Our vacuum group runs small diode ion pumps, each on its own chamber. We need a mains-fed high-voltage supply that drives one pump and shows its current, from which the operators judge pressure.

1. Volume: 500 a year.
2. Mounting: the front panel fills a JIS half-width rack place, 210 x 99 mm, with four holes for M4 screws on 106 x 87 mm. The unit hangs by this panel in an adapter whose opening, centred on it, is 80 mm high and 204 mm wide. It must also stand on a bench.
3. Depth: at most 350 mm over controls and connectors, without plugs. Mass: at most 7 kg.
4. Mains: 100 V AC ±10%, 50 and 60 Hz, at most 3 A, by a cord with an IEC 60320 C13 connector. The fuse must change without opening the case.
5. Output: positive DC, 4.5 to 6 kV unloaded. In poor vacuum the pump is almost a short circuit; deliver 15 to 25 mA into it for as long as that lasts.
6. Pump connections: our HV cables have 10 kV coaxial bayonet plugs; the pump's earth wire has an M4 ring.
7. Safety: IEC 61010-1. Opening the case or our external safety loop (two-pin plug, M12 x 1) must remove high voltage without relying on software, even with one switching contact stuck. The output must fall below 60 V within 15 s.
8. Operation: start, start with the overload trip overridden, stop, and choose local or remote control. Show current from 1 µA to 20 mA, both as a figure and at a glance from across the room, and show voltage. Provide two adjustable current thresholds that can be viewed.
9. Remote control: existing cables with 15-pin D plugs and 4-40 UNC screws.
10. Environment: indoors, 0 to 45 °C, up to 80% humidity.

## Design

**Five kilovolts into a short circuit**

The pump sets the hard case. It wants about 5 kV with almost no current in good vacuum, and about 20 mA at almost no voltage while starting, perhaps for hours. A stiff supply with a series resistor would turn 5,000 V x 20 mA = 100 W into heat inside a small case. A switching converter would be light, but its current limit would depend on fast electronics that sit beside an arcing load. The 7 kg limit leaves room for iron, so I let a leakage transformer limit the current by its own reactance. A separate choke could do the same, but it needs a second core and winding.

A plain rectifier would need nearly twice the secondary turns of a doubler. I use a full-wave doubler with two 0.22 µF, 4 kV film capacitors, each working at about 2,500 V.

**Seventy-one millimetres of height**

The adapter opening is 80 mm high. A 74 mm case measures 78.8 mm over its screw heads with the bench feet removed, and has 71 mm free inside. An EI 120 core standing up is at least 100 mm high, so it lies flat. With a square 40 x 40 mm centre leg, the same coils would be 79 mm high and would not fit. A 26 mm stack brings them to 65 mm, with 3 mm left above and below.

That leg, with 380 primary turns, works at 100 / (4.44 x 50 x 380 x 0.00104) = 1.14 T. With 8,000 secondary turns and a coupling of 0.96, the secondary gives 100 x 0.96 x 8,000 / 380 = 2,020 V rms. I estimate 5.0 kV DC under the load of two bleeders. The 0.16 mm wire with paper between its layers takes 12.7 mm of a 13 mm build, so twice the turns would need much finer wire, which breaks more easily in winding.

Between the coils stand two magnetic shunts, loose packs of steel sheets, each with 0.45 mm of total gap. Their gaps alone give 8,000² x 2 x µ0 x 16 x 25.5 mm² / 0.45 mm = 146 H. With fringing and the coils' own leakage I expect about 179 H. Alone, that would pass 2,020 / (314 x 179) = 36 mA rms in a short. The steel near saturation and the doubler's capacitors should raise this to about 45 mA, which the doubler turns into 45 x 0.9 / 2 = 20 mA DC. The shunts run near 1.6 T in that state, so smaller packs would saturate. The sheets stay loose until test: one more or less in each pack moves the current by about 3%. The whole transformer is varnished afterwards.

The primary is wound on a glass-filled PBT bobbin. The secondary is cast in epoxy under vacuum with 3 mm of solid insulation round it, or 1.9 kV/mm at the 5.7 kV of high mains with one bleeder open. The E core's back closes the secondary end, so the welded joint with the I lies at the primary end. A 125 °C thermal fuse on the casting opens the primary on a winding fault too small to blow the mains fuse.

**Keeping mains, signals and high voltage apart**

The transformer lies behind the front panel and the doubler board behind it at the right, close to the HV socket. Putting the transformer at the rear would leave the doubler beside the display wiring and run the output lead through the whole case. The inlet is at the rear left, and its wires follow the left wall to the mains switch. The control board lies on the left; a tongue beside the transformer carries its mains parts.

The doubler board stands on 20 mm steatite standoffs. Its output tab is 18 mm from the side wall, and three 2 mm slots lengthen the surface paths. The vents let in dust, which could cause tracking on a bare board, so it is coated with insulating varnish after soldering, with its tabs and connector masked. A polycarbonate barrier on 40 mm nylon pillars covers it, and a 3 mm foam pad, squeezed into 2 mm, steadies the capacitors.

Two relays in series feed the primary. Their coil supply runs through the cover switch and then the external loop, so opening either drops both relays without software, and one welded relay contact is not enough to keep the voltage on. A single bleeder that failed open would leave the capacitors charged, so two of 20 MΩ stand in parallel across their 0.11 µF. With one open, the other has a time constant of 2.2 s; from the 5,700 V of high mains to 60 V takes 2.2 x ln(95) = 10.0 s. Together they take about half as long.

**A panel without visible fixings**

The case hangs from the panel in the rack. Screws through its front could be mistaken for the rack screws, so M3 studs are welded behind a 3 mm aluminium panel and bolted to tabs on the tray. With 55 N acting an estimated 120 mm behind the panel, and the case's lower edge bearing on it, the upper studs carry about 42 N each. That is 8 MPa on an M3 thread, and about a tenth more with the larger transformer; tightening adds to it, and the welds are to be tested.

Eight keys cover on, on with the trip overridden, off, remote, local, two set points and voltage. Remote and local are an interlocked pair. The caps stand 3 mm proud and travel 2.5 mm, so a pressed key is still 0.5 mm proud. Current appears on four digits and on an LED bar with a 1-2-5 scale in five decades, about 20 mm each, from 1 µA to 50 mA. Two trimmers behind 4 mm holes set the thresholds.

**What 500 a year allows**

Tray, cover and rear panel are 1.5 mm DC01 steel, turret punched and zinc plated; only the tray is folded. One bend radius of 1 mm serves it. The front panel is laser cut, then milled for the flush scale plate; studs go on before paint. Transformer rails are laser cut and folded. Scale plate and windows are laser-cut acrylic. Caps and bobbin are injection moulded with 0.6° draft, because they need repeatable fits and thin walls. The core uses stock laminations, so it needs no press tool.

I buy the switches, LEDs, capacitors, control transformer and all connectors. The C14 inlet includes the filter and a fuse drawer that opens from outside.

**Order of assembly**

Clinch nuts, board standoffs and feet go into the tray. Secondary, shunts and primary slide onto the E core; the I is clamped on for trimming, then welded, and the transformer is varnished, bolted to its rails and lowered in. Control board and doubler follow. The rear panel arrives equipped, with its HV joint already booted, and the front panel with its boards and switch. Then come the remaining harnesses, barrier and cover. The cover switch pivots on one screw so that its plunger can be set.

**Check against the brief**

- Volume: processes suit 500 a year.
- Rack and bench: met on size, 210 x 99 mm panel and a 200 x 78.8 mm case without feet. The opening leaves 0.6 mm above and below, but the tray can shift 0.65 mm on its studs, so a jig must centre it while the nuts are tightened. Panel flex when hanging is to be tested.
- Depth: met, 309.5 mm of 350 mm from power button to HV socket.
- Mass: met by estimate, 5.6 kg, and about half a kilogram more with the larger core, of 7 kg.
- Mains: met by estimate, about 1.4 A into a short at 100 V and a fifth more at 110 V, of 3 A. Fuse access and C13 fit: met.
- Unloaded output: to be tested; I expect 4.5 to 5.5 kV over the mains range. The drop from the doubler's 5.7 kV peak grows roughly as the root of the load, from 0.5 kV with one bleeder to 0.7 kV with two, which leaves 5.0 x 0.9 = 4.5 kV at 90 V, right on the limit; the larger transformer must be wound for about 4% more voltage. The diodes, not yet in the program, must be placed for positive output.
- Short-circuit current: to be tested at 50 Hz, where I expect 20 mA, and 24 mA at 110 V. Missed at 60 Hz on low mains: about 15 mA at 100 V, and less at 90 V. Shunts trimmed for 60 Hz would pass too much at 50 Hz, so they must be made larger, clear of saturation, on the next larger core. 60 Hz then costs about a fifth of the current, and 22 mA at 100 V and 50 Hz would span 22 x 0.9 x 0.8 = 16 mA to 22 x 1.1 = 24 mA, to be tested. The larger transformer's turns, wire and shunts have to be worked out so that its coils still fit into the 71 mm. So does its place, as the present core ends 3 mm from the doubler board. Continuous heating is to be tested.
- Pump earth, loop and remote connections: met, by an M4 stud, a two-pin M12 x 1 socket and a 15-pin D socket with 4-40 UNC threads. The pin assignment of the existing remote cables must be asked for. The HV socket is of the right type, but its fit with the existing plugs is to be tested.
- Safety cut-off: to be tested, as the program doesn't include the relays; the circuit as described meets it for the external loop, and for one stuck relay contact. Missed if the cover switch itself sticks, since there is only one; a second, pressed separately by the cover, must be wired in series with it. The rear panel has no room for another beside the first, so its place, bracket and wiring have to be worked out. Discharge: about 10 s by calculation with one bleeder open, to be tested, as the program doesn't include the bleeders either. It relies on these two alone, with no dump relay. Unequal capacitors take longer, as the fuller one empties last with a time constant of 4.4 s, so their tolerance must be fixed first.
- IEC 61010-1: to be tested, including earth bond and insulation.
- Operation: the controls and displays are all there, but how they act is to be tested with firmware that is still to be written; the bar must be tried from across the room; accuracy near 1 µA is to be tested, since the pump return meets the case at two places and mains hum must be filtered out.
- Environment: to be tested. The case is ventilated, so dust can still settle on the varnished doubler board and cause tracking; it must be blown clean.

The model below has neither the larger transformer nor the second cover switch yet, nor does it specify the doubler board's varnish. All three must be added before it is released.

design.py (build123d, millimetres) builds the pieces and their assembly, and ends with product, the parts list, where each made piece names the folder of its shop programs. Its other words: bodies: what moves as one, the first standing still; joins: how the copies of a body hold; joints: a tree, each at 0 in the pose drawn; holds_by: the pair that keeps a setting, or hand, or load; stops: copies that meet at the end of a range; order: each copy with the way it comes from, and how far; show: about six seconds of the product at work; in_place: wound, tied or threaded where it sits; yearly: how many are made in a year; spec: the ratings, loads, sizes and flows of such a product; harnesses: wires and cables with their ends, holds and runs, cut to length. Part 1 of 2:

FILE: design.py
"""Half-rack ion pump controller: 100 V AC in, 5.2 kV and 20 mA out, by leakage transformer and voltage doubler."""
from build123d import *


# Places on upright faces are (x, v), with v above the case's middle; places on the floor are (x, y).
CLEAR = {3: 3.4, 4: 4.5}  # clearance holes
CLINCH_HOLE = {3: 4.2, 4: 5.4}
THREAD_L, NYLON_THREAD_L, NUT_H, WASHER_T = 6, 8, 3.2, 0.8
LOCK_T = {3: 0.4, 4: 0.5}
BOARD_T, BOARD_R, BOARD_HOLE = 1.6, 1, 3.7  # a board is centred before its screws are tightened
PIN_PITCH, LEAD_D, LEAD_L, LEAD_PLAY = 2.54, 0.5, 3, 0.3
TAB_L = 8  # push-on tabs
DRAFT = 0.6
CORNERS = [(-1, -1), (1, -1), (1, 1), (-1, 1)]

# Case
CASE_W, CASE_H, CASE_D = 200, 74, 275  # 78.8 over the screw heads: with its feet off it passes a rack adapter's opening of 80
SHEET, BEND_R, FLANGE, HOLE_INSET, RELIEF_W, RELIEF_D = 1.5, 1, 14, 8, 2, 3.5
FOOT_D, FOOT_H, FOOT_SEAT = 20, 15, 4.2
PANEL_W, PANEL_H, PANEL_T, PANEL_R = 210, 99, 3, 1
MID = FOOT_H + CASE_H / 2
FLOOR, TOP, REAR = FOOT_H + SHEET, FOOT_H + CASE_H, PANEL_T + CASE_D
TRAY_H, TRAY_END = CASE_H - SHEET, REAR - SHEET
FLANGE_X = CASE_W / 2 - HOLE_INSET
FLOOR_LIPS = [(TRAY_END, -16, 70)]  # end, from x, to x
WALL_TABS = [(end, 29, 64) for end in (PANEL_T, TRAY_END)]  # end, from height, to height
WALL_FIXINGS = [(side * FLANGE_X, v) for side in (-1, 1) for v in (-2, 21)]  # a driver reaches them along the walls
CASE_Y, COVER_PITCH = PANEL_T + CASE_D / 2, 121
COVER_SCREWS = [(side * FLANGE_X, CASE_Y + k * COVER_PITCH) for side in (-1, 1) for k in (-1, 0, 1)]
VENT_L, VENT_W, VENT_PITCH = 30, 3, 7.5
COVER_VENTS = [(k * VENT_PITCH, 24) for k in range(-9, 10)]
FLOOR_VENT_D, FLOOR_VENT_PITCH = 2, 6  # a fire enclosure's floor, IEC 61010-1
FEET = [(x, y) for x in (-70, 70) for y in (27, 260)]
RATING_W, RATING_D, RATING_T, RATING_R = 80, 48, 1, 1

# Front panel
RACK_HOLES = [(x, v) for x in (-53, 53) for v in (-43.5, 43.5)]  # for M4 screws into a rack adapter
KEY_V, KEY_PITCH, KEY_SLOT_H, KEY_END_GAP = -22, 10, 6.2, 0.7
KEY_GROUPS = [(-40.5, 3), (-4.5, 2), (35.5, 2), (70.5, 1)]  # middle, keys
KEY_X = dict(zip(("on", "on lock", "off", "remote", "local", "set point 1", "set point 2", "voltage"),
                 (x + (k - (n - 1) / 2) * KEY_PITCH for x, n in KEY_GROUPS for k in range(n))))
SELECTOR_KEYS = ["remote", "local"]
SPRUNG_KEYS = [key for key in KEY_X if key not in SELECTOR_KEYS]
TRIMMERS, TRIMMER_HOLE = [(15.5, KEY_V), (55.5, KEY_V)], 4
POWER_X = -80
POWER_LAMP = (POWER_X, 27.2)
RECESS_AT, RECESS_W, RECESS_H, RECESS_R, RECESS_GAP = (14.2, 15.4), 125.5, 34, 2.5, 0.5
PANEL_CUTS = [(POWER_X, KEY_V, 17, 9), (*POWER_LAMP, 6.2, 3),  # x, v, width, height
              *[(x, KEY_V, n * KEY_PITCH + 2 * KEY_END_GAP, KEY_SLOT_H) for x, n in KEY_GROUPS],
              (7.5, 22.2, 105, 16.5), (13, 5.3, 116, 10)]  # behind the scale plate
STUD_HOLE = 5.8

# Displays and scales
PANE_T, PANE_LAP = 1.5, 1.2
DIGITS_AT, DIGIT_W, DIGIT_H, DIGIT_T, DIGIT_SLANT = (-22, 22.2), 10, 13, 7, 8
DIGITS = [(DIGITS_AT[0] + (k - 1.5) * DIGIT_W, DIGITS_AT[1]) for k in range(4)]
BAR_V, BAR_W, BAR_H, BAR_T = 5.3, 10 * PIN_PITCH, 10, 7
BARS = [(k * BAR_W, BAR_V) for k in range(-2, 3)]
DIGIT_CUT, BAR_CUT = (*DIGITS_AT, 41, 13.2), (10.25, BAR_V, 106.5, 5.5)
STATUS_LAMPS = [(36.4 + k * 18, v) for v in (POWER_LAMP[1], 17.2) for k in (-1, 0, 1)]
ROUND_LAMPS = [*[(2.2, 21.3 + k * 4) for k in (1, 0, -1)], *[(68.6, BAR_V + k * 3) for k in (1, -1)]]
LAMP_W, LAMP_H, LAMP_D, LAMP_CUT, LAMP_HOLE = 5, 2, 2, (6, 2.7), 2.5
SCALE_CUTS = [DIGIT_CUT, BAR_CUT, *[(*at, *LAMP_CUT) for at in STATUS_LAMPS]]
SCALE_ZERO, KV_STEP, AMP_STEP, TICK_OFF, TICK_L, DECADE_L, TICK_W = -42, 11.1, 6.65, 3.4, 1.6, 3.6, 0.3
TICKS = [*[(SCALE_ZERO + k * KV_STEP, BAR_V - TICK_OFF - TICK_L, TICK_L) for k in range(10)],  # x, foot, length: 0 to 9 kV
         (SCALE_ZERO, BAR_V + TICK_OFF, DECADE_L),  # zero, then 1, 2 and 5 in five decades of current
         *[(SCALE_ZERO + KV_STEP + k * AMP_STEP, BAR_V + TICK_OFF, TICK_L if k % 3 else DECADE_L) for k in range(15)]]

# Keys
KEY_CAP, POWER_CAP = (9.5, 5.4, 6.5, 1, 1.3), (15.5, 7.5, 10.5, 2, 2)  # width, height, length, wall, face
CAP_Y, CAP_R = 3.5, 0.5
CAP_SEAT, CAP_PLAY, CAP_GRIP, CAP_LEDGE, RIB_R = 4, 0.1, 0.2, 0.4, 0.4  # the stem crushes eight ribs
STEM, TRAVEL, LATCHED = 3.3, 2.5, 2
SWITCH_W, SWITCH_H = 8.5, 8.2
POWER_BODY = (14, 13, 30)
POWER_TAGS = [(x, depth) for depth in (12, 26) for x in (-4, 4)]  # line pair, load pair

# Boards behind the panel
DISPLAY_BUSH, KEY_BUSH = 8, 12
DISPLAY_Y, KEYS_Y = PANEL_T + DISPLAY_BUSH, PANEL_T + KEY_BUSH
DISPLAY_OUTLINE = [(-73, -2.5), (80, -2.5), (80, 34.5), (-85, 34.5), (-85, 20), (-73, 20)]
DISPLAY_MOUNTS = [(x, v) for x in (-68.5, 75.5) for v in (2.5, 30)]
KEY_OUTLINE = [(-65, -26.5), (84, -26.5), (84, -4.5), (-65, -4.5)]
KEY_MOUNTS = [*[(x, KEY_V) for x in (-60, -20, 22, 79.5)], (63, -10)]
POWER_MOUNTS = [(POWER_X, KEY_V + side * 9.5) for side in (-1, 1)]
DIGIT_PINS = [(side * 1.5 * PIN_PITCH, side * (k - 2) * PIN_PITCH) for side in (-1, 1) for k in range(5)]
BAR_PINS = [(side * (4.5 - k) * PIN_PITCH, side * 1.5 * PIN_PITCH) for side in (-1, 1) for k in range(10)]
LAMP_PINS = [(-PIN_PITCH / 2, 0), (PIN_PITCH / 2, 0)]
SWITCH_PINS = [(x, y) for y in (2.5, -2.5) for x in (-2.5, 0, 2.5)]
TRIMMER_PINS = [(-1.2, 1 + k * PIN_PITCH) for k in range(3)]

# Leakage transformer on stock EI 120 laminations
# The E's back closes the secondary's end, so that only the primary's flux crosses the joint with the I.
MAINS_VOLTS, PRIMARY_TURNS, SECONDARY_TURNS, COUPLING = 100, 380, 8000, 0.96
SECONDARY_VOLTS = round(MAINS_VOLTS * COUPLING * SECONDARY_TURNS / PRIMARY_TURNS, -1)  # 2020 rms: 5200 DC under the bleeder's load
CORE_AT, CORE_LEG, CORE_STACK, COIL_PLAY = (26, 91), 40, 26, 0.5
YOKE, WINDOW_W, WINDOW_L = CORE_LEG / 2, CORE_LEG / 2, 1.5 * CORE_LEG
CORE_W, CORE_L = 2 * (CORE_LEG + WINDOW_W), WINDOW_L + 2 * YOKE
EYE_W, EYE_H, EYE_R = CORE_LEG + COIL_PLAY, CORE_STACK + COIL_PLAY, 0.5
BOBBIN_L, BOBBIN_W, BOBBIN_H, BOBBIN_WALL = 18, 79, 65, 1.8
PRIMARY_L, PRIMARY_BUILD, WRAP_T = BOBBIN_L - 2 * BOBBIN_WALL, 15, 1
LEAD_SLOT, PRIMARY_LEADS, TIE_EYE, TIE_EYE_D = 5, (25, 28), (-35, 28), 4.5
CAST_L, CAST_WALL = 25.5, 3
SECONDARY_L, SECONDARY_BUILD = CAST_L - 2 * CAST_WALL, 13  # 67 layers of 0.16 wire and 0.03 paper take 12.7
SECONDARY_LEADS, BOSS_D, BOSS_L, HV_CABLE_D = [(-10, 21), (31, 21)], 9, 8, 3.2  # start, finish: spliced and cast into the bosses
SHUNT_L, SHUNT_GAP, SHIM_T = 16, 0.45, 0.38  # the gap sets the current into a short; varnish fills what the shim leaves
SHUNT_STACK = 25.5  # loose sheets: some are added or taken off at test for 20 mA into a short, 3% each
SHUNT_X, LEDGE = (CORE_LEG + WINDOW_W) / 2, (12, 4, 12)  # each shunt stands on a ledge of the casting
FUSE_AT, FUSE, FUSE_RIB = (-4, 23), (8, 7, 3), 2
RAIL_W, RAIL_H = 16, (CASE_H - CORE_STACK) / 2 - SHEET
BOLT_X, BOLT_Y = (CORE_W - YOKE) / 2, (CORE_L - YOKE) / 2
CORE_BOLTS = [(CORE_AT[0] + i * BOLT_X, CORE_AT[1] + j * BOLT_Y) for i in (-1, 1) for j in (-1, 1)]
CORE_Z = FLOOR + RAIL_H
SHUNT_Y = CORE_AT[1] + (BOBBIN_L - CAST_L) / 2
PRIMARY_Y, SECONDARY_Y = SHUNT_Y - (SHUNT_L + BOBBIN_L) / 2, SHUNT_Y + (SHUNT_L + CAST_L) / 2
FLOOR_VENTS = [(CORE_AT[0] + i * FLOOR_VENT_PITCH, CORE_AT[1] + j * FLOOR_VENT_PITCH) for i in range(-5, 6) for j in range(-7, 3)]

# Doubler
HV_AT, HV_W, HV_D = (34, 199), 100, 110
HV_OUTLINE = [(i * HV_W / 2, j * HV_D / 2) for i, j in CORNERS]
HV_HOLES = [(x, y) for x in (-26, 26) for y in (-50, 50)]
HV_MOUNTS = [(HV_AT[0] + x, HV_AT[1] + y) for x, y in HV_HOLES]
CERAMIC_H, PILLAR_H, BARRIER_W, BARRIER_D, BARRIER_T, BARRIER_R = 20, 40, 102, 114, 2, 4
CAPACITOR, CAPACITORS = (41.5, 20, 38), [(-22, 4), (22, 4)]
CAPACITOR_PINS, POWER_LEAD = [(-18.75, 0), (18.75, 0)], 1
HV_TABS, TAB_PINS = {"AC": (0, -41), "MID": (0, -18), "OUT": (43, 39), "GND": (-27, 36)}, [(-2.5, 0), (2.5, 0)]
TAB_FOOT = 3
DIODE_X, DIODE_Y = 19.5, -35
HV_SLOTS, HV_SLOT_W = [(0, -27, 28, 0), *[(side * DIODE_X, DIODE_Y, 18, 90) for side in (-1, 1)]], 2  # against creepage: x, y, length, turn
PAD = (70, 14, 3)  # foam, squeezed by a third between barrier and capacitors
HV_Z = FLOOR + CERAMIC_H
BARRIER_Z = HV_Z + BOARD_T + PILLAR_H

# Control circuit
CONTROL_SIDES, CONTROL_D, CONTROL_PILLAR, STANDOFF_D = {-1: -37, 1: 29}, 122, 8, CLINCH_HOLE[4]
CONTROL_AT, CONTROL_Z = (-50, TRAY_END - 1 - CONTROL_D / 2), FOOT_H + CONTROL_PILLAR
TONGUE_X, TONGUE_Y = 3, -166.5  # the mains parts stand on a tongue of the board, beside the leakage transformer
LOGIC_OUTLINE = [(CONTROL_SIDES[i], j * CONTROL_D / 2) for i, j in CORNERS]
CONTROL_OUTLINE = [(CONTROL_SIDES[-1], TONGUE_Y), (TONGUE_X, TONGUE_Y), (TONGUE_X, -CONTROL_D / 2), *LOGIC_OUTLINE[1:]]
LOGIC_HOLES = [(x, y) for x in (-30, 24) for y in (-46, 40)]
TONGUE_HOLES = [(x, y) for x in (-32, -2) for y in (-162, -69)]
CONTROL_MOUNTS = [(CONTROL_AT[0] + x, CONTROL_AT[1] + y) for x, y in LOGIC_HOLES + TONGUE_HOLES]
RIBBON_X, CLIP_Y, CLIP_BASE = -40, (62, 122), 2  # the ribbon runs on the floor, away from the mains wires
SUPPLY_AT, SUPPLY, SUPPLY_SCREWS = (-17, -96), (37, 44, 38), [(0, -16), (0, 16)]  # the control transformer
SUPPLY_PINS = [(x, side * y) for x, y in ((-12.5, 12.5), (12.5, 7.5)) for side in (-1, 1)]  # primary, secondary
SUPPLY_HOLES = [(SUPPLY_AT[0] + x, SUPPLY_AT[1] + y) for x, y in SUPPLY_SCREWS]
TIE_Y, TIE_Z = (85, 175), 62
FLOOR_HOLES = {FLOOR_VENT_D: FLOOR_VENTS, CLEAR[3]: HV_MOUNTS, CLEAR[4]: CORE_BOLTS, CLINCH_HOLE[4]: FEET + CONTROL_MOUNTS}

# Rear panel
INLET_AT, INLET_CUT, INLET_SPAN, INLET_DEPTH, INLET_T = (-52, 13), (27.5, 32), 40, 40, 3  # IEC 60320 C14
INLET_SCREWS = [(INLET_AT[0] + side * INLET_SPAN / 2, INLET_AT[1]) for side in (-1, 1)]
INLET_PINS = {"L": (-7, 3), "N": (7, 3), "PE": (0, 7)}  # from outside, with earth on top, line is on the left
REMOTE_RISE, REMOTE_CUT, REMOTE_SPAN, REMOTE_LEAD = 6.3, (28.8, 11.4), 33.3, 0.7  # 15-pin D socket, IEC 60807, mounted from behind
JACK_D, JACK_PITCH, JACK_H, JACK_SLOT = 2.84, 0.635, 4.5, 3.1  # 4-40 UNC jack screws, in notches of the cut-out
REMOTE_AT = (CONTROL_AT[0], CONTROL_Z + BOARD_T + REMOTE_RISE - MID)
REMOTE_SCREWS = [(REMOTE_AT[0] + side * REMOTE_SPAN / 2, REMOTE_AT[1]) for side in (-1, 1)]
REMOTE_PINS = [((k - (n - 1) / 2) * 2.77, y) for n, y in ((8, -10.9), (7, -8.1)) for k in range(n)]
REMOTE_ON_BOARD = (0, TRAY_END - CONTROL_AT[1])
SOCKET_AT, SOCKET_D, SOCKET_BORE, SOCKET_HOLE, SOCKET_SPAN, SOCKET_DEPTH = (46, 14), 14, 11, 17, 19, 33  # 10 kV coaxial bayonet jack; sizes assumed
INSULATOR_DEPTH = SOCKET_DEPTH - 3
BOOT_BORE, BOOT_LAP, BOOT_ROOM, BOOT_NECK, BOOT_WALL = 10.6, 8, 5, 3, 1.5  # stretched over the insulator, it covers the joint on the contact
SOCKET_SCREWS = [(SOCKET_AT[0] + i * SOCKET_SPAN / 2, SOCKET_AT[1] + j * SOCKET_SPAN / 2) for i, j in CORNERS]
INTERLOCK_AT, INTERLOCK_HOLE, INTERLOCK_DEPTH, INTERLOCK_PITCH = (-2, -14), 12.2, 10, 5.4  # GX12, M12 x 1; no HV until its plug closes the loop
PLUNGER_X, PLUNGER_V, TRIP_HOLES = 6.3, 8.9, [(-11.1, 5.15), (11.1, -5.15)]  # the cover holds it 0.65 past its click
TRIP_AT, TRIP_T = (14, CASE_H / 2 - SHEET - PLUNGER_V), 10.3
TRIP_TABS = [(-9, -16), (22, -1.5)]  # tips of the common and the make tab
TRIP_SCREWS = [(TRIP_AT[0] - x, TRIP_AT[1] + v) for x, v in TRIP_HOLES]
TRIP_SETTING_HOLE = 5.4  # the switch swings on its upper screw, to set the plunger by 0.9 each way
EARTHS, RING_T = [(-18, 5), (26, -16), (55, -16)], 0.8  # M4: protective earth and HV return inside, pump earth outside
RING_SEAT = LOCK_T[4] + NUT_H
REAR_SCREWS = [*WALL_FIXINGS, (12, HOLE_INSET - CASE_H / 2)]
REAR_HOLES = {CLEAR[3]: REAR_SCREWS + SOCKET_SCREWS + TRIP_SCREWS[:1], CLINCH_HOLE[3]: INLET_SCREWS,
              CLEAR[4]: EARTHS, TRIP_SETTING_HOLE: TRIP_SCREWS[1:], INTERLOCK_HOLE: [INTERLOCK_AT], SOCKET_HOLE: [SOCKET_AT]}
REAR_CUTS = [(*INLET_AT, *INLET_CUT), (*REMOTE_AT, *REMOTE_CUT)]

# Nets between the boards, from pin 1 on
PANEL_BUS = "+5V GND SCK GND MISO KEYS SET1 SET2 MOSI SHOW"
DISPLAY_BUS = "+5V GND SCK MOSI SHOW"
SENSE_BUS = "VSENSE ISENSE GND"

UP, DOWN = (Align.CENTER, Align.CENTER, Align.MIN), (Align.CENTER, Align.CENTER, Align.MAX)


def fore(x, v, y):
    """A place whose z points to the front."""
    return Location(Plane((x, y, MID + v), (1, 0, 0), (0, -1, 0)))


def aft(x, v, y):
    """A place whose z points to the rear."""
    return Location(Plane((x, y, MID + v), (-1, 0, 0), (0, 1, 0)))


def under(x, y, z):
    """A place whose z points down."""
    return Location((x, y, z), (180, 0, 0))


def spread(pins, places):
    return [(x + dx, y + dy) for x, y in places for dx, dy in pins]


def windows(cuts):
    with BuildSketch() as sketch:
        for x, v, width, height in cuts:
            with Locations((x, v)):
                Rectangle(width, height)
    return sketch.sketch


def leads(pins, lead=LEAD_D):
    with BuildPart() as wires:
        with Locations(pins):
            Cylinder(lead / 2, LEAD_L, align=DOWN)
    return wires.part


def folded(width, height):
    """Section of sheet that is folded round a rectangle."""
    with BuildSketch() as section:
        RectangleRounded(width, height, BEND_R + SHEET)
        RectangleRounded(width - 2 * SHEET, height - 2 * SHEET, BEND_R, mode=Mode.SUBTRACT)
    return section.sketch


def tab(width):
    """A flange that is folded up at y = 0 from sheet that lies toward +y."""
    with BuildPart() as flange:
        with BuildSketch(Plane.YZ):
            with Locations((FLANGE, FLANGE)):
                add(folded(2 * FLANGE, 2 * FLANGE))
            Rectangle(RELIEF_D, FLANGE, align=Align.MIN, mode=Mode.INTERSECT)
        extrude(amount=width / 2, both=True)
    return flange.part


# Case

def make_tray():
    seats = [(((a + b) / 2, y, 0), (0, 0, 1), b - a) for y, a, b in FLOOR_LIPS]
    seats += [((side * CASE_W / 2, y, (a + b) / 2), (-side, 0, 0), b - a) for y, a, b in WALL_TABS for side in (-1, 1)]
    with BuildPart() as tray:
        with BuildSketch(Plane.XZ.offset(-PANEL_T)):
            with Locations((0, TRAY_H / 2)):
                add(folded(CASE_W, TRAY_H))
            with Locations((0, TRAY_H)):
                Rectangle(CASE_W - 2 * FLANGE, FLANGE, mode=Mode.SUBTRACT)
        extrude(amount=PANEL_T - TRAY_END)
        for at, inward, width in seats:
            along = Vector(0, 1 if at[1] == PANEL_T else -1, 0).cross(Vector(inward))
            flange = tab(width)
            with Locations(Plane(at, along, inward)):
                Box(width + 2 * RELIEF_W, 2 * RELIEF_D, 2 * SHEET, mode=Mode.SUBTRACT)
                add(flange)
        with BuildSketch():
            for d, places in FLOOR_HOLES.items():
                with Locations(places):
                    Circle(d / 2)
        extrude(amount=SHEET, mode=Mode.SUBTRACT)
        with Locations([(x, y, TRAY_H) for x, y in COVER_SCREWS]):
            Hole(CLINCH_HOLE[3] / 2, SHEET)
        with Locations([Pos(Z=-FOOT_H) * fore(*at, PANEL_T) for at in WALL_FIXINGS]):
            Hole(STUD_HOLE / 2, SHEET)
        with Locations([Pos(Z=-FOOT_H) * aft(*at, TRAY_END) for at in REAR_SCREWS]):
            Hole(CLINCH_HOLE[3] / 2, SHEET)
    return tray.part


def make_cover():
    with BuildPart() as cover:
        with BuildSketch():
            with Locations((0, CASE_Y)):
                Rectangle(CASE_W, CASE_D)
            with Locations(COVER_VENTS):
                SlotOverall(VENT_L, VENT_W, rotation=90, mode=Mode.SUBTRACT)
        extrude(amount=SHEET)
        with Locations(COVER_SCREWS):
            Hole(CLEAR[3] / 2)
    return cover.part


def make_rating_plate():
    with BuildPart() as plate:
        with BuildSketch():
            RectangleRounded(RATING_W, RATING_D, RATING_R)
        extrude(amount=RATING_T)
    return plate.part


def make_rear_panel():
    with BuildPart() as panel:
        with BuildSketch():
            with Locations((0, -SHEET / 2)):
                Rectangle(CASE_W, TRAY_H)
            add(windows(REAR_CUTS), mode=Mode.SUBTRACT)
            with Locations(REMOTE_AT):
                SlotCenterToCenter(REMOTE_SPAN, JACK_SLOT, mode=Mode.SUBTRACT)
        extrude(amount=SHEET)
        for d, places in REAR_HOLES.items():
            with Locations(places):
                Hole(d / 2)
    return panel.part


# Front

def make_front_panel():
    with BuildPart() as panel:
        with BuildSketch():
            RectangleRounded(PANEL_W, PANEL_H, PANEL_R)
            add(windows(PANEL_CUTS), mode=Mode.SUBTRACT)
        extrude(amount=PANEL_T)
        with BuildSketch(Plane.XY.offset(PANEL_T)), Locations(RECESS_AT):
            RectangleRounded(RECESS_W, RECESS_H, RECESS_R)
        extrude(amount=-PANE_T, mode=Mode.SUBTRACT)
        with Locations(RACK_HOLES):
            Hole(CLEAR[4] / 2)
        with Locations(TRIMMERS):
            Hole(TRIMMER_HOLE / 2)
    return panel.part


def make_scale_plate():
    with BuildPart() as plate:
        with BuildSketch():
            with Locations(RECESS_AT):
                RectangleRounded(RECESS_W - 2 * RECESS_GAP, RECESS_H - 2 * RECESS_GAP, RECESS_R - RECESS_GAP)
            add(windows(SCALE_CUTS), mode=Mode.SUBTRACT)
        extrude(amount=PANE_T)
        with Locations(ROUND_LAMPS):
            Hole(LAMP_HOLE / 2)
        with BuildSketch(Plane.XY.offset(PANE_T)):
            add(windows([(x, v + length / 2, TICK_W, length) for x, v, length in TICKS]))
        extrude(amount=-TICK_W, mode=Mode.SUBTRACT)
    return plate.part


def slab(width, height, thickness):
    with BuildPart() as piece:
        Box(width, height, thickness, align=UP)
    return piece.part


def make_digit_window():
    return slab(DIGIT_CUT[2] + 2 * PANE_LAP, DIGIT_CUT[3] + 2 * PANE_LAP, PANE_T)


def make_bar_window():
    return slab(BAR_CUT[2] + 2 * PANE_LAP, BAR_CUT[3] + 2 * PANE_LAP, PANE_T)


def cap(width, height, length, wall, face):
    socket = STEM + CAP_PLAY
    pocket = (width - socket) / 2 - 2 * wall
    with BuildPart() as piece:
        with BuildSketch():
            Rectangle(width, height)
        extrude(amount=length, taper=DRAFT)
        fillet(piece.edges().filter_by_position(Axis.Z, length / 4, length), CAP_R)
        with BuildSketch():
            Rectangle(socket, socket)
            with PolarLocations((STEM - CAP_GRIP) / 2 + RIB_R, 4), GridLocations(0, STEM / 2, 1, 2):
                Circle(RIB_R, mode=Mode.SUBTRACT)
        extrude(amount=CAP_SEAT, mode=Mode.SUBTRACT)
        with BuildSketch():
            Rectangle(STEM - 2 * CAP_LEDGE, STEM - 2 * CAP_LEDGE)
            with GridLocations(socket + 2 * wall + pocket, 0, 2, 1):
                Rectangle(pocket, height - 2 * wall)
        extrude(amount=length - face, taper=DRAFT, mode=Mode.SUBTRACT)
    return piece.part


def make_key_cap():
    return cap(*KEY_CAP)


def make_power_cap():
    return cap(*POWER_CAP)


# Bare boards

def board(outline, mounts, pins, slots=()):
    """pins: the places of the leads, by their diameter."""
    with BuildPart() as piece:
        with BuildSketch() as sketch:
            Polygon(*outline, align=None)
            fillet(sketch.vertices(), BOARD_R)
            for x, y, length, turn in slots:
                with Locations((x, y)):
                    SlotOverall(length, HV_SLOT_W, rotation=turn, mode=Mode.SUBTRACT)
        extrude(amount=BOARD_T)
        with Locations(mounts):
            Hole(BOARD_HOLE / 2)
        for lead, places in pins.items():
            with Locations(places):
                Hole((lead + LEAD_PLAY) / 2)
    return piece.part


def make_display_board():
    lamps = spread(LAMP_PINS, [POWER_LAMP, *STATUS_LAMPS, *ROUND_LAMPS])
    return board(DISPLAY_OUTLINE, DISPLAY_MOUNTS, {LEAD_D: spread(DIGIT_PINS, DIGITS) + spread(BAR_PINS, BARS) + lamps})


def make_key_board():
    return board(KEY_OUTLINE, KEY_MOUNTS, {LEAD_D: spread(SWITCH_PINS, [(x, KEY_V) for x in KEY_X.values()]) + spread(TRIMMER_PINS, TRIMMERS)})


def make_control_board():
    pins = {REMOTE_LEAD: spread(REMOTE_PINS, [REMOTE_ON_BOARD]), POWER_LEAD: spread(SUPPLY_PINS, [SUPPLY_AT])}
    return board(CONTROL_OUTLINE, LOGIC_HOLES + TONGUE_HOLES + SUPPLY_HOLES, pins)


def make_hv_board():
    return board(HV_OUTLINE, HV_HOLES, {POWER_LEAD: spread(CAPACITOR_PINS, CAPACITORS) + spread(TAB_PINS, HV_TABS.values())}, HV_SLOTS)


def make_hv_barrier():
    with BuildPart() as barrier:
        with BuildSketch():
            RectangleRounded(BARRIER_W, BARRIER_D, BARRIER_R)
        extrude(amount=BARRIER_T)
        with Locations(HV_HOLES):
            Hole(CLEAR[3] / 2)
    return barrier.part


def make_capacitor_pad():
    return slab(*PAD)


# Leakage transformer

def make_e_core():
    with BuildPart() as core:
        with BuildSketch():
            with Locations((0, YOKE / 2)):
                Rectangle(CORE_W, WINDOW_L + YOKE)
            with GridLocations(CORE_LEG + WINDOW_W, 0, 2, 1):
                Rectangle(WINDOW_W, WINDOW_L, mode=Mode.SUBTRACT)
        extrude(amount=CORE_STACK)
        with Locations((-BOLT_X, BOLT_Y), (BOLT_X, BOLT_Y)):
            Hole(CLEAR[4] / 2)
    return core.part


def make_i_core():
    with BuildPart() as core:
        Box(CORE_W, YOKE, CORE_STACK, align=UP)
        with GridLocations(2 * BOLT_X, 0, 2, 1):
            Hole(CLEAR[4] / 2)
    return core.part


def make_shunt():
    return slab(WINDOW_W - SHUNT_GAP, SHUNT_L, SHUNT_STACK)


def make_shunt_shim():
    return slab(CORE_STACK, SHUNT_L, SHIM_T)


def make_bobbin():
    tube_w, tube_h = EYE_W + 2 * BOBBIN_WALL, EYE_H + 2 * BOBBIN_WALL
    with BuildPart() as bobbin:
        with BuildSketch(Plane.XZ):
            Rectangle(tube_w, BOBBIN_L - BOBBIN_WALL)
        extrude(amount=tube_h / 2, taper=DRAFT)
        fillet(bobbin.edges().group_by(Axis.Y)[0].filter_by(Axis.Z), EYE_R + BOBBIN_WALL)
        with BuildSketch(Plane.XZ), GridLocations(0, BOBBIN_L - BOBBIN_WALL, 1, 2):
            Rectangle(BOBBIN_W, BOBBIN_WALL)
        extrude(amount=BOBBIN_H / 2, taper=DRAFT)
        mirror(about=Plane.XZ)
        with BuildSketch(), Locations(Location((0, BOBBIN_H / 2), 180)):  # slot for the leads
            Trapezoid(LEAD_SLOT, (BOBBIN_H - tube_h) / 2 - BOBBIN_WALL, 88, align=(Align.CENTER, Align.MIN))
        extrude(amount=-BOBBIN_L, mode=Mode.SUBTRACT)
        with Locations(TIE_EYE):
            Cylinder(TIE_EYE_D / 2, BOBBIN_L, align=DOWN, mode=Mode.SUBTRACT)
        with BuildSketch(Plane.XY.offset(-BOBBIN_L / 2)):
            Rectangle(EYE_W, EYE_H)
        extrude(amount=BOBBIN_L, taper=-DRAFT, mode=Mode.SUBTRACT)
    return bobbin.part


def round_leg(build):
    """The outline of what lies build thick round the coils' eye."""
    with BuildSketch() as outline:
        RectangleRounded(EYE_W + 2 * build, EYE_H + 2 * build, EYE_R + build)
    return outline.sketch


def coil(below, build, length):
    """What is wound round the centre leg, over a layer of thickness below."""
    with BuildPart() as piece:
        with BuildSketch():
            add(round_leg(below + build))
            add(round_leg(below), mode=Mode.SUBTRACT)
        extrude(amount=length / 2, both=True)
    return piece.part


def make_primary_winding():
    return coil(BOBBIN_WALL, PRIMARY_BUILD, PRIMARY_L)


def make_coil_wrap():
    return coil(BOBBIN_WALL + PRIMARY_BUILD, WRAP_T, PRIMARY_L)


def make_secondary_former():
    return coil(0, CAST_WALL, CAST_L)


def make_secondary_winding():
    return coil(CAST_WALL, SECONDARY_BUILD, SECONDARY_L)


def make_secondary_casting():
    front, back = Plane.XY.offset(CAST_L / 2), Plane.XY.offset(-CAST_L / 2)
    with BuildPart() as casting:
        with BuildSketch(front):
            add(round_leg(SECONDARY_BUILD + 2 * CAST_WALL + COIL_PLAY / 2))
        extrude(amount=-CAST_L, taper=DRAFT)
        with BuildSketch(front), Locations((0, -(CORE_STACK + LEDGE[1]) / 2)), GridLocations(2 * SHUNT_X, 0, 2, 1):
            RectangleRounded(*LEDGE[:2], 1)
        extrude(amount=LEDGE[2], taper=DRAFT)
        with BuildSketch(front), Locations(FUSE_AT), GridLocations(0, FUSE[1] + FUSE_RIB + COIL_PLAY, 1, 2):  # the thermal fuse's seat
            Rectangle(FUSE[0], FUSE_RIB)
        extrude(amount=FUSE[2], taper=DRAFT)
        with BuildSketch(back), Locations(SECONDARY_LEADS):
            Circle(BOSS_D / 2)
        extrude(amount=-BOSS_L, taper=DRAFT)
        with Locations(SECONDARY_LEADS):
            Cylinder(HV_CABLE_D / 2, CAST_L, align=DOWN, mode=Mode.SUBTRACT)
        with BuildSketch():
            add(round_leg(CAST_WALL))
        extrude(amount=CAST_L / 2, both=True, mode=Mode.SUBTRACT)
        add(make_secondary_winding(), mode=Mode.SUBTRACT)
    return casting.part


def make_core_rail():
    with BuildPart() as rail:
        with BuildSketch(Plane.XZ), Locations((-RAIL_W / 2, RAIL_H / 2)):
            add(folded(2 * RAIL_W, RAIL_H))
            Rectangle(RAIL_W, RAIL_H, align=(Align.MIN, Align.CENTER), mode=Mode.INTERSECT)
        extrude(amount=CORE_L / 2, both=True)
        with GridLocations(0, 2 * BOLT_Y, 1, 2):
            Hole(CLINCH_HOLE[4] / 2)
    return rail.part


# Bought: displays, lamps and switches

def make_digit_segments():
    with BuildPart() as segments:
        with BuildSketch(Plane.XY.offset(DIGIT_T)):
            rise = Vector(0, 4.6).rotate(Axis.Z, -DIGIT_SLANT)
            with Locations([rise * k for k in (-1, 0, 1)]):
                SlotOverall(3.8, 0.9)
            with Locations([rise * k + (x, 0) for k in (-0.5, 0.5) for x in (-2.3, 2.3)]):
                SlotOverall(4, 0.9, rotation=90 - DIGIT_SLANT)
            with Locations((3.3, -4.6)):
                Circle(0.5)
        extrude(amount=-1)
    return segments.part


def make_digit():
    with BuildPart() as digit:
        Box(DIGIT_W - 0.1, DIGIT_H, DIGIT_T, align=UP)
        add(make_digit_segments(), mode=Mode.SUBTRACT)
        add(leads(DIGIT_PINS))
    return digit.part


def make_bar_array():
    with BuildPart() as array:
        Box(BAR_W - 0.1, BAR_H, BAR_T, align=UP)
        with Locations((0, 0, BAR_T)), GridLocations(PIN_PITCH, 0, 10, 1):
            Box(1.8, 5, 0.2, mode=Mode.SUBTRACT)
        add(leads(BAR_PINS))
    return array.part


def make_lamp(round_lens=False):
    with BuildPart() as lamp:
        with BuildSketch():
            if round_lens:
                Circle(LAMP_D / 2)
            else:
                Rectangle(LAMP_W, LAMP_H)
        extrude(amount=DISPLAY_Y - 0.2)
        Box(4.5, 3, 6, align=UP)  # spacer
        add(leads(LAMP_PINS))
    return lamp.part


def make_trimmer():
    with BuildPart() as trimmer:
        with Locations(TRIMMER_PINS[1]):
            Box(4.8, 9.5, 10, align=UP)
        Cylinder(1.1, 11.5, align=UP)
        with Locations((0, 0, 11.5)):
            Box(2.2, 0.6, 1.5, mode=Mode.SUBTRACT)
        add(leads(TRIMMER_PINS))
    return trimmer.part


def stem_room():
    """The guide in a push switch, under its face at z = 0; the stem's foot stops at both ends."""
    with BuildPart() as room:
        Box(STEM + 0.1, STEM + 0.1, 2, align=DOWN)
        with Locations((0, 0, -2)):
            Box(STEM + 1.2, STEM + 1.2, TRAVEL + 2, align=DOWN)
    return room.part


def make_stem(length):
    with BuildPart() as stem:
        with Locations((0, 0, -2)):
            Box(STEM, STEM, length + 2, align=UP)
            Box(STEM + 1.1, STEM + 1.1, 2, align=DOWN)
    return stem.part


def make_key_switch(stations=1):
    room, pins = stem_room(), leads(SWITCH_PINS)
    with BuildPart() as switch:
        Box(SWITCH_W + (stations - 1) * KEY_PITCH, SWITCH_W, SWITCH_H, align=UP)
        with GridLocations(KEY_PITCH, 0, stations, 1):
            add(Pos(Z=SWITCH_H) * room, mode=Mode.SUBTRACT)
            add(pins)
    return switch.part


def make_power_switch():
    with BuildPart() as switch:
        Box(POWER_BODY[0], 25.5, BOARD_T, align=DOWN)  # bracket
        with Locations([(0, v - KEY_V) for _, v in POWER_MOUNTS]):
            Hole(BOARD_HOLE / 2)
        Box(*POWER_BODY, align=DOWN)
        add(stem_room(), mode=Mode.SUBTRACT)
        with Locations([(x, POWER_BODY[1] / 2, -depth) for x, depth in POWER_TAGS]):
            Box(0.5, 2 * TAB_L, 2.8)
    return switch.part


def make_cover_switch():
    with BuildPart() as switch:
        with BuildSketch():
            RectangleRounded(27.8, 15.9, 1)
        extrude(amount=TRIP_T)
        with Locations(TRIP_HOLES):
            Hole(1.55)
        with Locations((PLUNGER_X, 8, TRIP_T / 2)):
            Cylinder(1.65, 12, rotation=(90, 0, 0), mode=Mode.SUBTRACT)
        for tip, turn in zip(TRIP_TABS, (-90, 0)):
            with Locations(Location((*tip, TRIP_T / 2), turn)):
                Box(9, 0.5, 4.8, align=(Align.MAX, Align.CENTER, Align.CENTER))
    return switch.part


def make_cover_plunger():
    with BuildPart() as plunger:
        Cylinder(1.6, 6, align=DOWN)
        fillet(plunger.edges().sort_by(Axis.Z)[-1], 1)
    return plunger.part


# Bought: power parts and connectors

def make_capacitor():
    with BuildPart() as capacitor:
        Box(*CAPACITOR, align=UP)
        fillet(capacitor.edges().filter_by(Axis.Z), 1)
        add(leads(CAPACITOR_PINS, POWER_LEAD))
    return capacitor.part


def make_control_transformer():
    with BuildPart() as transformer:
        Box(*SUPPLY, align=UP)
        fillet(transformer.edges().filter_by_position(Axis.Z, 1, SUPPLY[2]), 2)
        with Locations(SUPPLY_SCREWS):
            Hole(1.15, THREAD_L + 3)
        add(leads(SUPPLY_PINS, POWER_LEAD))
    return transformer.part


def make_board_tab():
    with BuildPart() as blade:
        Box(6.4, 1, TAB_FOOT, align=UP)
        Box(4.8, 0.8, TAB_FOOT + TAB_L, align=UP)
        add(leads(TAB_PINS, POWER_LEAD))
    return blade.part


def make_inlet():
    with BuildPart() as inlet:
        with BuildSketch() as flange:
            Polygon((-15, -18), (15, -18), (27, 0), (15, 18), (-15, 18), (-27, 0))
            fillet(flange.vertices(), 5)
        extrude(amount=INLET_T)
        with Locations((0, 0, INLET_T)), GridLocations(INLET_SPAN, 0, 2, 1):
            CounterSinkHole(CLEAR[3] / 2, 3.36, counter_sink_angle=90)
        Box(INLET_CUT[0] - 0.4, INLET_CUT[1] - 0.4, INLET_DEPTH, align=DOWN)
        with BuildSketch(Plane.XY.offset(INLET_T)) as mouth:
            with Locations((0, 5)):
                Rectangle(24.3, 16.3)
            chamfer(mouth.vertices().group_by(Axis.Y)[-1], 5)
        extrude(amount=-16.5, mode=Mode.SUBTRACT)
        with BuildSketch(Plane.XY.offset(INLET_T)), Locations((0, -10.2)):  # fuse drawer
            Rectangle(24, 8)
            Rectangle(23, 7, mode=Mode.SUBTRACT)
        extrude(amount=-1.5, mode=Mode.SUBTRACT)
        with Locations(*INLET_PINS.values()):
            Box(2, 4, 15, align=DOWN)
        with Locations([(*at, -INLET_DEPTH) for at in INLET_PINS.values()]):
            Box(0.8, 4.8, TAB_L, align=DOWN)
    return inlet.part


def make_remote_socket():
    face = Plane((0, 0, REMOTE_RISE), (-1, 0, 0), (0, 1, 0))
    with BuildPart() as socket:
        Box(39.2, 13, 2 * REMOTE_RISE, align=(Align.CENTER, Align.MAX, Align.MIN))
        with BuildSketch(face) as shell:
            Trapezoid(25.4, 7.9, 80, rotation=180)
            fillet(shell.vertices(), 2.4)
            with Locations([(x, 1.4 if k < 8 else -1.4) for k, (x, _) in enumerate(REMOTE_PINS)]):
                Circle(0.55, mode=Mode.SUBTRACT)
        extrude(amount=6.2)
        with Locations(face), GridLocations(REMOTE_SPAN, 0, 2, 1):
            Hole(JACK_D / 2, THREAD_L + 1)
        add(leads(REMOTE_PINS, REMOTE_LEAD))
    return socket.part


def make_hv_socket():
    with BuildPart() as socket:
        with BuildSketch():
            RectangleRounded(26, 26, 3)
        extrude(amount=-4)
        with GridLocations(SOCKET_SPAN, SOCKET_SPAN, 2, 2):
            Hole(1.5)
        Cylinder(SOCKET_D / 2, 26, align=UP)
        with Locations((0, 0, 21)):  # bayonet pins
            Cylinder(1, SOCKET_D + 2.4, rotation=(0, 90, 0))
        Hole(SOCKET_BORE / 2)
    return socket.part


def make_hv_insulator():
    with BuildPart() as insulator:
        Cylinder(SOCKET_BORE / 2, INSULATOR_DEPTH, align=DOWN)
        Cylinder(SOCKET_BORE / 2, 22, align=UP)
        with Locations((0, 0, 22)):
            CounterBoreHole(1, 3.5, 20)
    return insulator.part


def make_hv_contact():
    with BuildPart() as contact:
        with Locations((0, 0, -SOCKET_DEPTH)):
            Cylinder(1, SOCKET_DEPTH + 8, align=UP)
    return contact.part


def make_hv_boot():
    with BuildPart() as boot:
        Cylinder(BOOT_BORE / 2 + BOOT_WALL, BOOT_LAP + BOOT_ROOM + BOOT_NECK, align=UP)
        fillet(boot.edges().sort_by(Axis.Z)[-1], BOOT_NECK)
        Hole(BOOT_BORE / 2, BOOT_LAP + BOOT_ROOM)
        Hole(HV_CABLE_D / 2)
    return boot.part


def make_interlock_socket():
    with BuildPart() as socket:
        Cylinder(6, 9.5, align=UP)
        Cylinder(7.5, 2, align=DOWN)
        Cylinder(6, 6.5, align=DOWN)
        with Locations((0, 0, 9.5)):
            Hole(4.8, 8.5)
        with Locations((0, 0, -INTERLOCK_DEPTH)), GridLocations(INTERLOCK_PITCH, 0, 2, 1):
            Cylinder(0.5, 17, align=UP)
    return socket.part


# Bought: fasteners

def make_screw(d, length):
    head_d, head_h = {3: (5.6, 2.4), 4: (8, 3.1)}[round(d)]
    with BuildPart() as screw:
        Cylinder(head_d / 2, head_h, align=UP)
        fillet(screw.edges().sort_by(Axis.Z)[-1], head_h / 2)
        with Locations((0, 0, head_h)), PolarLocations(0, 2, angular_range=180):
            Box(d, d / 4, head_h, mode=Mode.SUBTRACT)
        Cylinder(d / 2, length, align=DOWN)
    return screw.part


def make_rail_screw():
    with BuildPart() as screw:
        Cylinder(3.8, 2.2, align=UP)
        fillet(screw.edges().sort_by(Axis.Z)[-1], 1.9)
        with BuildSketch(Plane.XY.offset(2.2)):
            RegularPolygon(1.25, 6, major_radius=False)
        extrude(amount=-1.3, mode=Mode.SUBTRACT)
        Cylinder(2, 8, align=DOWN)
    return screw.part


def make_inlet_screw():
    with BuildPart() as screw:
        Cone(1.5, 3.36, 1.86, align=DOWN)
        Cylinder(1.5, 8, align=DOWN)
        with BuildSketch():
            RegularPolygon(1, 6, major_radius=False)
        extrude(amount=-1.3, mode=Mode.SUBTRACT)
    return screw.part


def make_ring(bore, outside, height):
    with BuildPart() as ring:
        Cylinder(outside / 2, height, align=UP)
        Hole(bore / 2)
    return ring.part


def make_nut(d, flats, height, stud=0):
    with BuildPart() as nut:
        with BuildSketch():
            RegularPolygon(flats / 2, 6, major_radius=False)
        extrude(amount=height)
        with Locations((0, 0, height)):
            Hole(d / 2, min(stud, height - 1) if stud else height)
        if stud:
            Cylinder(d / 2, stud, align=DOWN)
    return nut.part


def make_clinch_nut(d):
    outside, height = {3: (6.3, 1.5), 4: (7.9, 2)}[d]
    with BuildPart() as nut:
        Cylinder(outside / 2, height, align=UP)
        Cylinder(CLINCH_HOLE[d] / 2, 0.9, align=DOWN)
        Hole(d / 2)
    return nut.part


def make_weld_stud():
    with BuildPart() as stud:
        Cylinder(2.25, 1, align=UP)
        Cylinder(1.5, THREAD_L, align=UP)
    return stud.part


def make_post(outside, height, tapped_at, depth=THREAD_L):
    with BuildPart() as post:
        Cylinder(outside / 2, height, align=UP)
        with Locations([(0, 0, z) for z in tapped_at]):
            Hole(1.5, depth)
    return post.part


def make_foot():
    with BuildPart() as foot:
        Cone(FOOT_D / 2, 8.5, FOOT_H, align=UP)
        fillet(foot.edges().sort_by(Axis.Z)[-1], 1)
        with Locations((0, 0, FOOT_H)):
            CounterBoreHole(2.15, 4.5, FOOT_H - FOOT_SEAT)
    return foot.part


def make_tie_mount():
    with BuildPart() as mount:
        Box(19, 19, 1.5, align=UP)
        Box(6, 8, 4.5, align=UP)
        with Locations((0, 0, 1.5)):
            Box(6, 4.5, 1.8, align=UP, mode=Mode.SUBTRACT)
    return mount.part


def make_ribbon_clip():
    with BuildPart() as clip:
        Box(15.5, 20, CLIP_BASE, align=UP)
        Box(15.5, 6, CLIP_BASE + 2.5, align=UP)
        with Locations((0, 0, CLIP_BASE)):
            Box(13.2, 6, 1.1, align=UP, mode=Mode.SUBTRACT)
    return clip.part


if __name__ == "__main__":
    m3x6, clinch3, clinch4 = make_screw(3, 6), make_clinch_nut(3), make_clinch_nut(4)
    nut3, nut4, lock4 = make_nut(3, 5.5, 2.4), make_nut(4, 7, NUT_H), make_ring(4.3, 8, LOCK_T[4])
    washer3, lock3 = make_ring(3.2, 9, WASHER_T), make_ring(3.2, 6, LOCK_T[3])
    earths = [*[fore(*at, TRAY_END) for at in EARTHS[:2]], aft(*EARTHS[2], REAR)]
    lugs = [place * Pos(Z=RING_SEAT + ring) for place, ring in zip(earths, (RING_T, RING_T, 0))]
    key_cap, key_stem = make_key_cap(), make_stem(KEYS_Y - SWITCH_H - CAP_Y + CAP_SEAT)
    pushed = {key: LATCHED if key == "remote" else 0 for key in KEY_X}
    core = Location((*CORE_AT, CORE_Z))
    sides = [core * Rot(Z=180), core]
    shunts = [Pos(Y=SHUNT_Y - CORE_AT[1]) * side for side in sides]
    primary, secondary = (fore(CORE_AT[0], 0, y) for y in (PRIMARY_Y, SECONDARY_Y))
    control = Location((*CONTROL_AT, CONTROL_Z))
    assembly = Compound(children=[
        Location((0, 0, FOOT_H)) * make_tray(),  # Tray-1
        *[under(*at, TOP - 2 * SHEET) * clinch3 for at in COVER_SCREWS],  # Cover clinch nut
        *[fore(*at, TRAY_END - SHEET) * clinch3 for at in REAR_SCREWS],  # Rear clinch nut
        *[Location((*at, FLOOR)) * clinch4 for at in FEET],  # Foot clinch nut
        *[Location((*at, FOOT_H)) * make_ring(3, STANDOFF_D, CONTROL_PILLAR) for at in CONTROL_MOUNTS],  # Board standoff
        *[under(*at, FOOT_H) * make_foot() for at in FEET],  # Foot
        *[under(*at, FOOT_H - FOOT_SEAT) * make_screw(4, 10) for at in FEET],  # Foot screw

        core * make_e_core(),  # E core-1
        core * Pos(Y=-BOLT_Y) * make_i_core(),  # I core-1
        *[side * Pos(SHUNT_X + SHIM_T - SHUNT_GAP / 2) * make_shunt() for side in shunts],  # Magnetic shunt
        *[side * Location((YOKE, 0, CORE_STACK / 2), (0, 90, 0)) * make_shunt_shim() for side in shunts],  # Shunt shim
        primary * make_bobbin(),  # Bobbin-1
        primary * make_primary_winding(),  # Primary winding-1
        primary * make_coil_wrap(),  # Coil wrap-1
        secondary * make_secondary_former(),  # Secondary former-1
        secondary * make_secondary_winding(),  # Secondary winding-1
        secondary * make_secondary_casting(),  # Secondary casting-1
        secondary * Pos(*FUSE_AT, CAST_L / 2) * slab(*FUSE),  # Thermal fuse-1
        *[side * Pos(BOLT_X, 0, -RAIL_H) * make_core_rail() for side in sides],  # Core rail
        *[under(*at, CORE_Z - SHEET) * clinch4 for at in CORE_BOLTS],  # Core clinch nut
        *[Location((*at, FLOOR + SHEET)) * clinch4 for at in CORE_BOLTS],  # Rail clinch nut
        *[Location((*at, CORE_Z + CORE_STACK)) * make_screw(4, 40) for at in CORE_BOLTS],  # Core screw
        *[under(*at, FOOT_H) * make_rail_screw() for at in CORE_BOLTS],  # Rail screw

        *[Location((RIBBON_X, y, FLOOR)) * make_ribbon_clip() for y in CLIP_Y],  # Ribbon clip
        *[Location((SHEET - CASE_W / 2, y, TIE_Z), (0, 90, 0)) * make_tie_mount() for y in TIE_Y],  # Tie mount
        control * make_control_board(),  # Control board-1
        control * Pos(*SUPPLY_AT, BOARD_T) * make_control_transformer(),  # Control transformer-1
        *[control * under(*at, 0) * make_screw(2.9, 9.5) for at in SUPPLY_HOLES],  # Unit screw
        Location((REMOTE_AT[0], TRAY_END, CONTROL_Z + BOARD_T)) * make_remote_socket(),  # Remote socket-1
        *[Location((*at, CONTROL_Z + BOARD_T)) * m3x6 for at in CONTROL_MOUNTS],  # Control screw

        *[Location((*at, FLOOR)) * make_post(10, CERAMIC_H, (0, CERAMIC_H), NYLON_THREAD_L) for at in HV_MOUNTS],  # Ceramic standoff
        *[under(*at, FOOT_H) * m3x6 for at in HV_MOUNTS],  # Standoff screw
        Location((*HV_AT, HV_Z)) * make_hv_board(),  # HV board-1
        *[Location((*at, HV_Z + BOARD_T)) * make_capacitor() for at in spread(CAPACITORS, [HV_AT])],  # HV capacitor
        *[Location((*at, HV_Z + BOARD_T)) * make_board_tab() for at in spread(HV_TABS.values(), [HV_AT])],  # Board tab
        *[Location((*at, HV_Z + BOARD_T)) * make_nut(3, 6, PILLAR_H, NYLON_THREAD_L) for at in HV_MOUNTS],  # Nylon pillar
        Location((*HV_AT, BARRIER_Z)) * make_hv_barrier(),  # HV barrier-1
        Location((HV_AT[0], HV_AT[1] + CAPACITORS[0][1], BARRIER_Z - PAD[2])) * make_capacitor_pad(),  # Capacitor pad-1
        *[Location((*at, BARRIER_Z + BARRIER_T)) * make_screw(3, 8) for at in HV_MOUNTS],  # Barrier screw

        fore(0, 0, REAR) * make_rear_panel(),  # Rear panel-1
        *[aft(*at, REAR) * m3x6 for at in REAR_SCREWS],  # Rear screw
        aft(*INLET_AT, REAR) * make_inlet(),  # Mains inlet-1
        *[fore(*at, TRAY_END) * clinch3 for at in INLET_SCREWS],  # Inlet clinch nut
        *[aft(*at, REAR + INLET_T) * make_inlet_screw() for at in INLET_SCREWS],  # Inlet screw
        *[aft(*at, REAR) * make_nut(JACK_D, 5, JACK_H, THREAD_L) for at in REMOTE_SCREWS],  # Jack screw
        aft(*SOCKET_AT, TRAY_END) * make_hv_socket(),  # HV socket-1
        aft(*SOCKET_AT, TRAY_END) * make_hv_insulator(),  # HV insulator-1
        aft(*SOCKET_AT, TRAY_END) * make_hv_contact(),  # HV contact-1
        fore(*SOCKET_AT, TRAY_END - INSULATOR_DEPTH + BOOT_LAP) * make_hv_boot(),  # HV boot-1
        *[aft(*at, REAR) * m3x6 for at in SOCKET_SCREWS],  # Socket screw
        aft(*INTERLOCK_AT, TRAY_END) * make_interlock_socket(),  # Interlock socket-1
        aft(*INTERLOCK_AT, REAR) * make_nut(12, 14, 2),  # Interlock nut-1
        aft(*TRIP_AT, TRAY_END - TRIP_T) * make_cover_switch(),  # Cover switch-1
        Location((TRIP_AT[0] - PLUNGER_X, TRAY_END - TRIP_T / 2, TOP - SHEET)) * make_cover_plunger(),  # Cover plunger-1
        aft(*TRIP_SCREWS[1], REAR) * washer3,  # Switch washer-1
        *[aft(*at, REAR + k * WASHER_T) * make_screw(3, 16) for k, at in enumerate(TRIP_SCREWS)],  # Switch screw
        *[fore(*at, TRAY_END - TRIP_T) * nut3 for at in TRIP_SCREWS],  # Switch nut
        *[place * under(0, 0, -SHEET) * make_screw(4, 12) for place in earths],  # Earth stud
        *[place * lock4 for place in earths],  # Toothed washer
        *[place * Pos(Z=LOCK_T[4]) * nut4 for place in earths],  # Earth nut
        *[place * lock4 for place in lugs],  # Terminal washer
        *[place * Pos(Z=LOCK_T[4]) * nut4 for place in lugs],  # Terminal nut

        fore(0, 0, PANEL_T) * make_front_panel(),  # Front panel-1
        *[aft(*at, PANEL_T) * make_weld_stud() for at in WALL_FIXINGS],  # Weld stud
        *[aft(*at, PANEL_T + SHEET) * washer3 for at in WALL_FIXINGS],  # Panel washer
        *[aft(*at, PANEL_T + SHEET + WASHER_T) * lock3 for at in WALL_FIXINGS],  # Panel lock washer
        *[aft(*at, PANEL_T + SHEET + WASHER_T + LOCK_T[3]) * nut3 for at in WALL_FIXINGS],  # Panel nut
        *[aft(*at, PANEL_T) * make_post(5, DISPLAY_BUSH, [DISPLAY_BUSH]) for at in DISPLAY_MOUNTS],  # Short weld bush
        *[aft(*at, PANEL_T) * make_post(5, KEY_BUSH, [KEY_BUSH]) for at in KEY_MOUNTS + POWER_MOUNTS],  # Long weld bush
        fore(0, 0, PANE_T) * make_scale_plate(),  # Scale plate-1
        fore(*DIGITS_AT, 2 * PANE_T) * make_digit_window(),  # Digit window-1
        fore(*BAR_CUT[:2], 2 * PANE_T) * make_bar_window(),  # Bar window-1
        fore(0, 0, DISPLAY_Y + BOARD_T) * make_display_board(),  # Display board-1
        *[fore(*at, DISPLAY_Y) * make_digit() for at in DIGITS],  # Digit
        *[fore(*at, DISPLAY_Y) * make_digit_segments() for at in DIGITS],  # Digit LED segments
        *[fore(*at, DISPLAY_Y) * make_bar_array() for at in BARS],  # LED bar
        *[fore(*at, DISPLAY_Y) * make_lamp() for at in STATUS_LAMPS],  # Status LED
        *[fore(*at, DISPLAY_Y) * make_lamp(round_lens=True) for at in ROUND_LAMPS],  # Unit LED
        fore(*POWER_LAMP, DISPLAY_Y) * make_lamp(),  # Power LED-1
        *[aft(*at, DISPLAY_Y + BOARD_T) * m3x6 for at in DISPLAY_MOUNTS],  # Front screw

        *[aft(*at, KEYS_Y + BOARD_T) * m3x6 for at in KEY_MOUNTS + POWER_MOUNTS],  # Front screw

        fore(0, 0, KEYS_Y + BOARD_T) * make_key_board(),  # Key board-1
        *[fore(*at, KEYS_Y) * make_trimmer() for at in TRIMMERS],  # Trimmer
        *[fore(KEY_X[key], KEY_V, KEYS_Y) * make_key_switch() for key in SPRUNG_KEYS],  # Key switch
        *[fore(KEY_X[key], KEY_V, KEYS_Y - SWITCH_H) * key_stem for key in SPRUNG_KEYS],  # Key stem
        fore(KEY_GROUPS[1][0], KEY_V, KEYS_Y) * make_key_switch(2),  # Selector switch-1
        *[fore(KEY_X[key], KEY_V, KEYS_Y - SWITCH_H + pushed[key]) * key_stem for key in SELECTOR_KEYS],  # Selector stem
        *[fore(KEY_X[key], KEY_V, CAP_Y + pushed[key]) * key_cap for key in SPRUNG_KEYS + SELECTOR_KEYS],  # Key cap
        fore(POWER_X, KEY_V, KEYS_Y) * make_power_switch(),  # Power switch-1
        fore(POWER_X, KEY_V, KEYS_Y) * make_stem(KEYS_Y - CAP_Y + CAP_SEAT),  # Power stem-1
        fore(POWER_X, KEY_V, CAP_Y) * make_power_cap(),  # Power cap-1

        Location((0, 0, TOP - SHEET)) * make_cover(),  # Cover-1
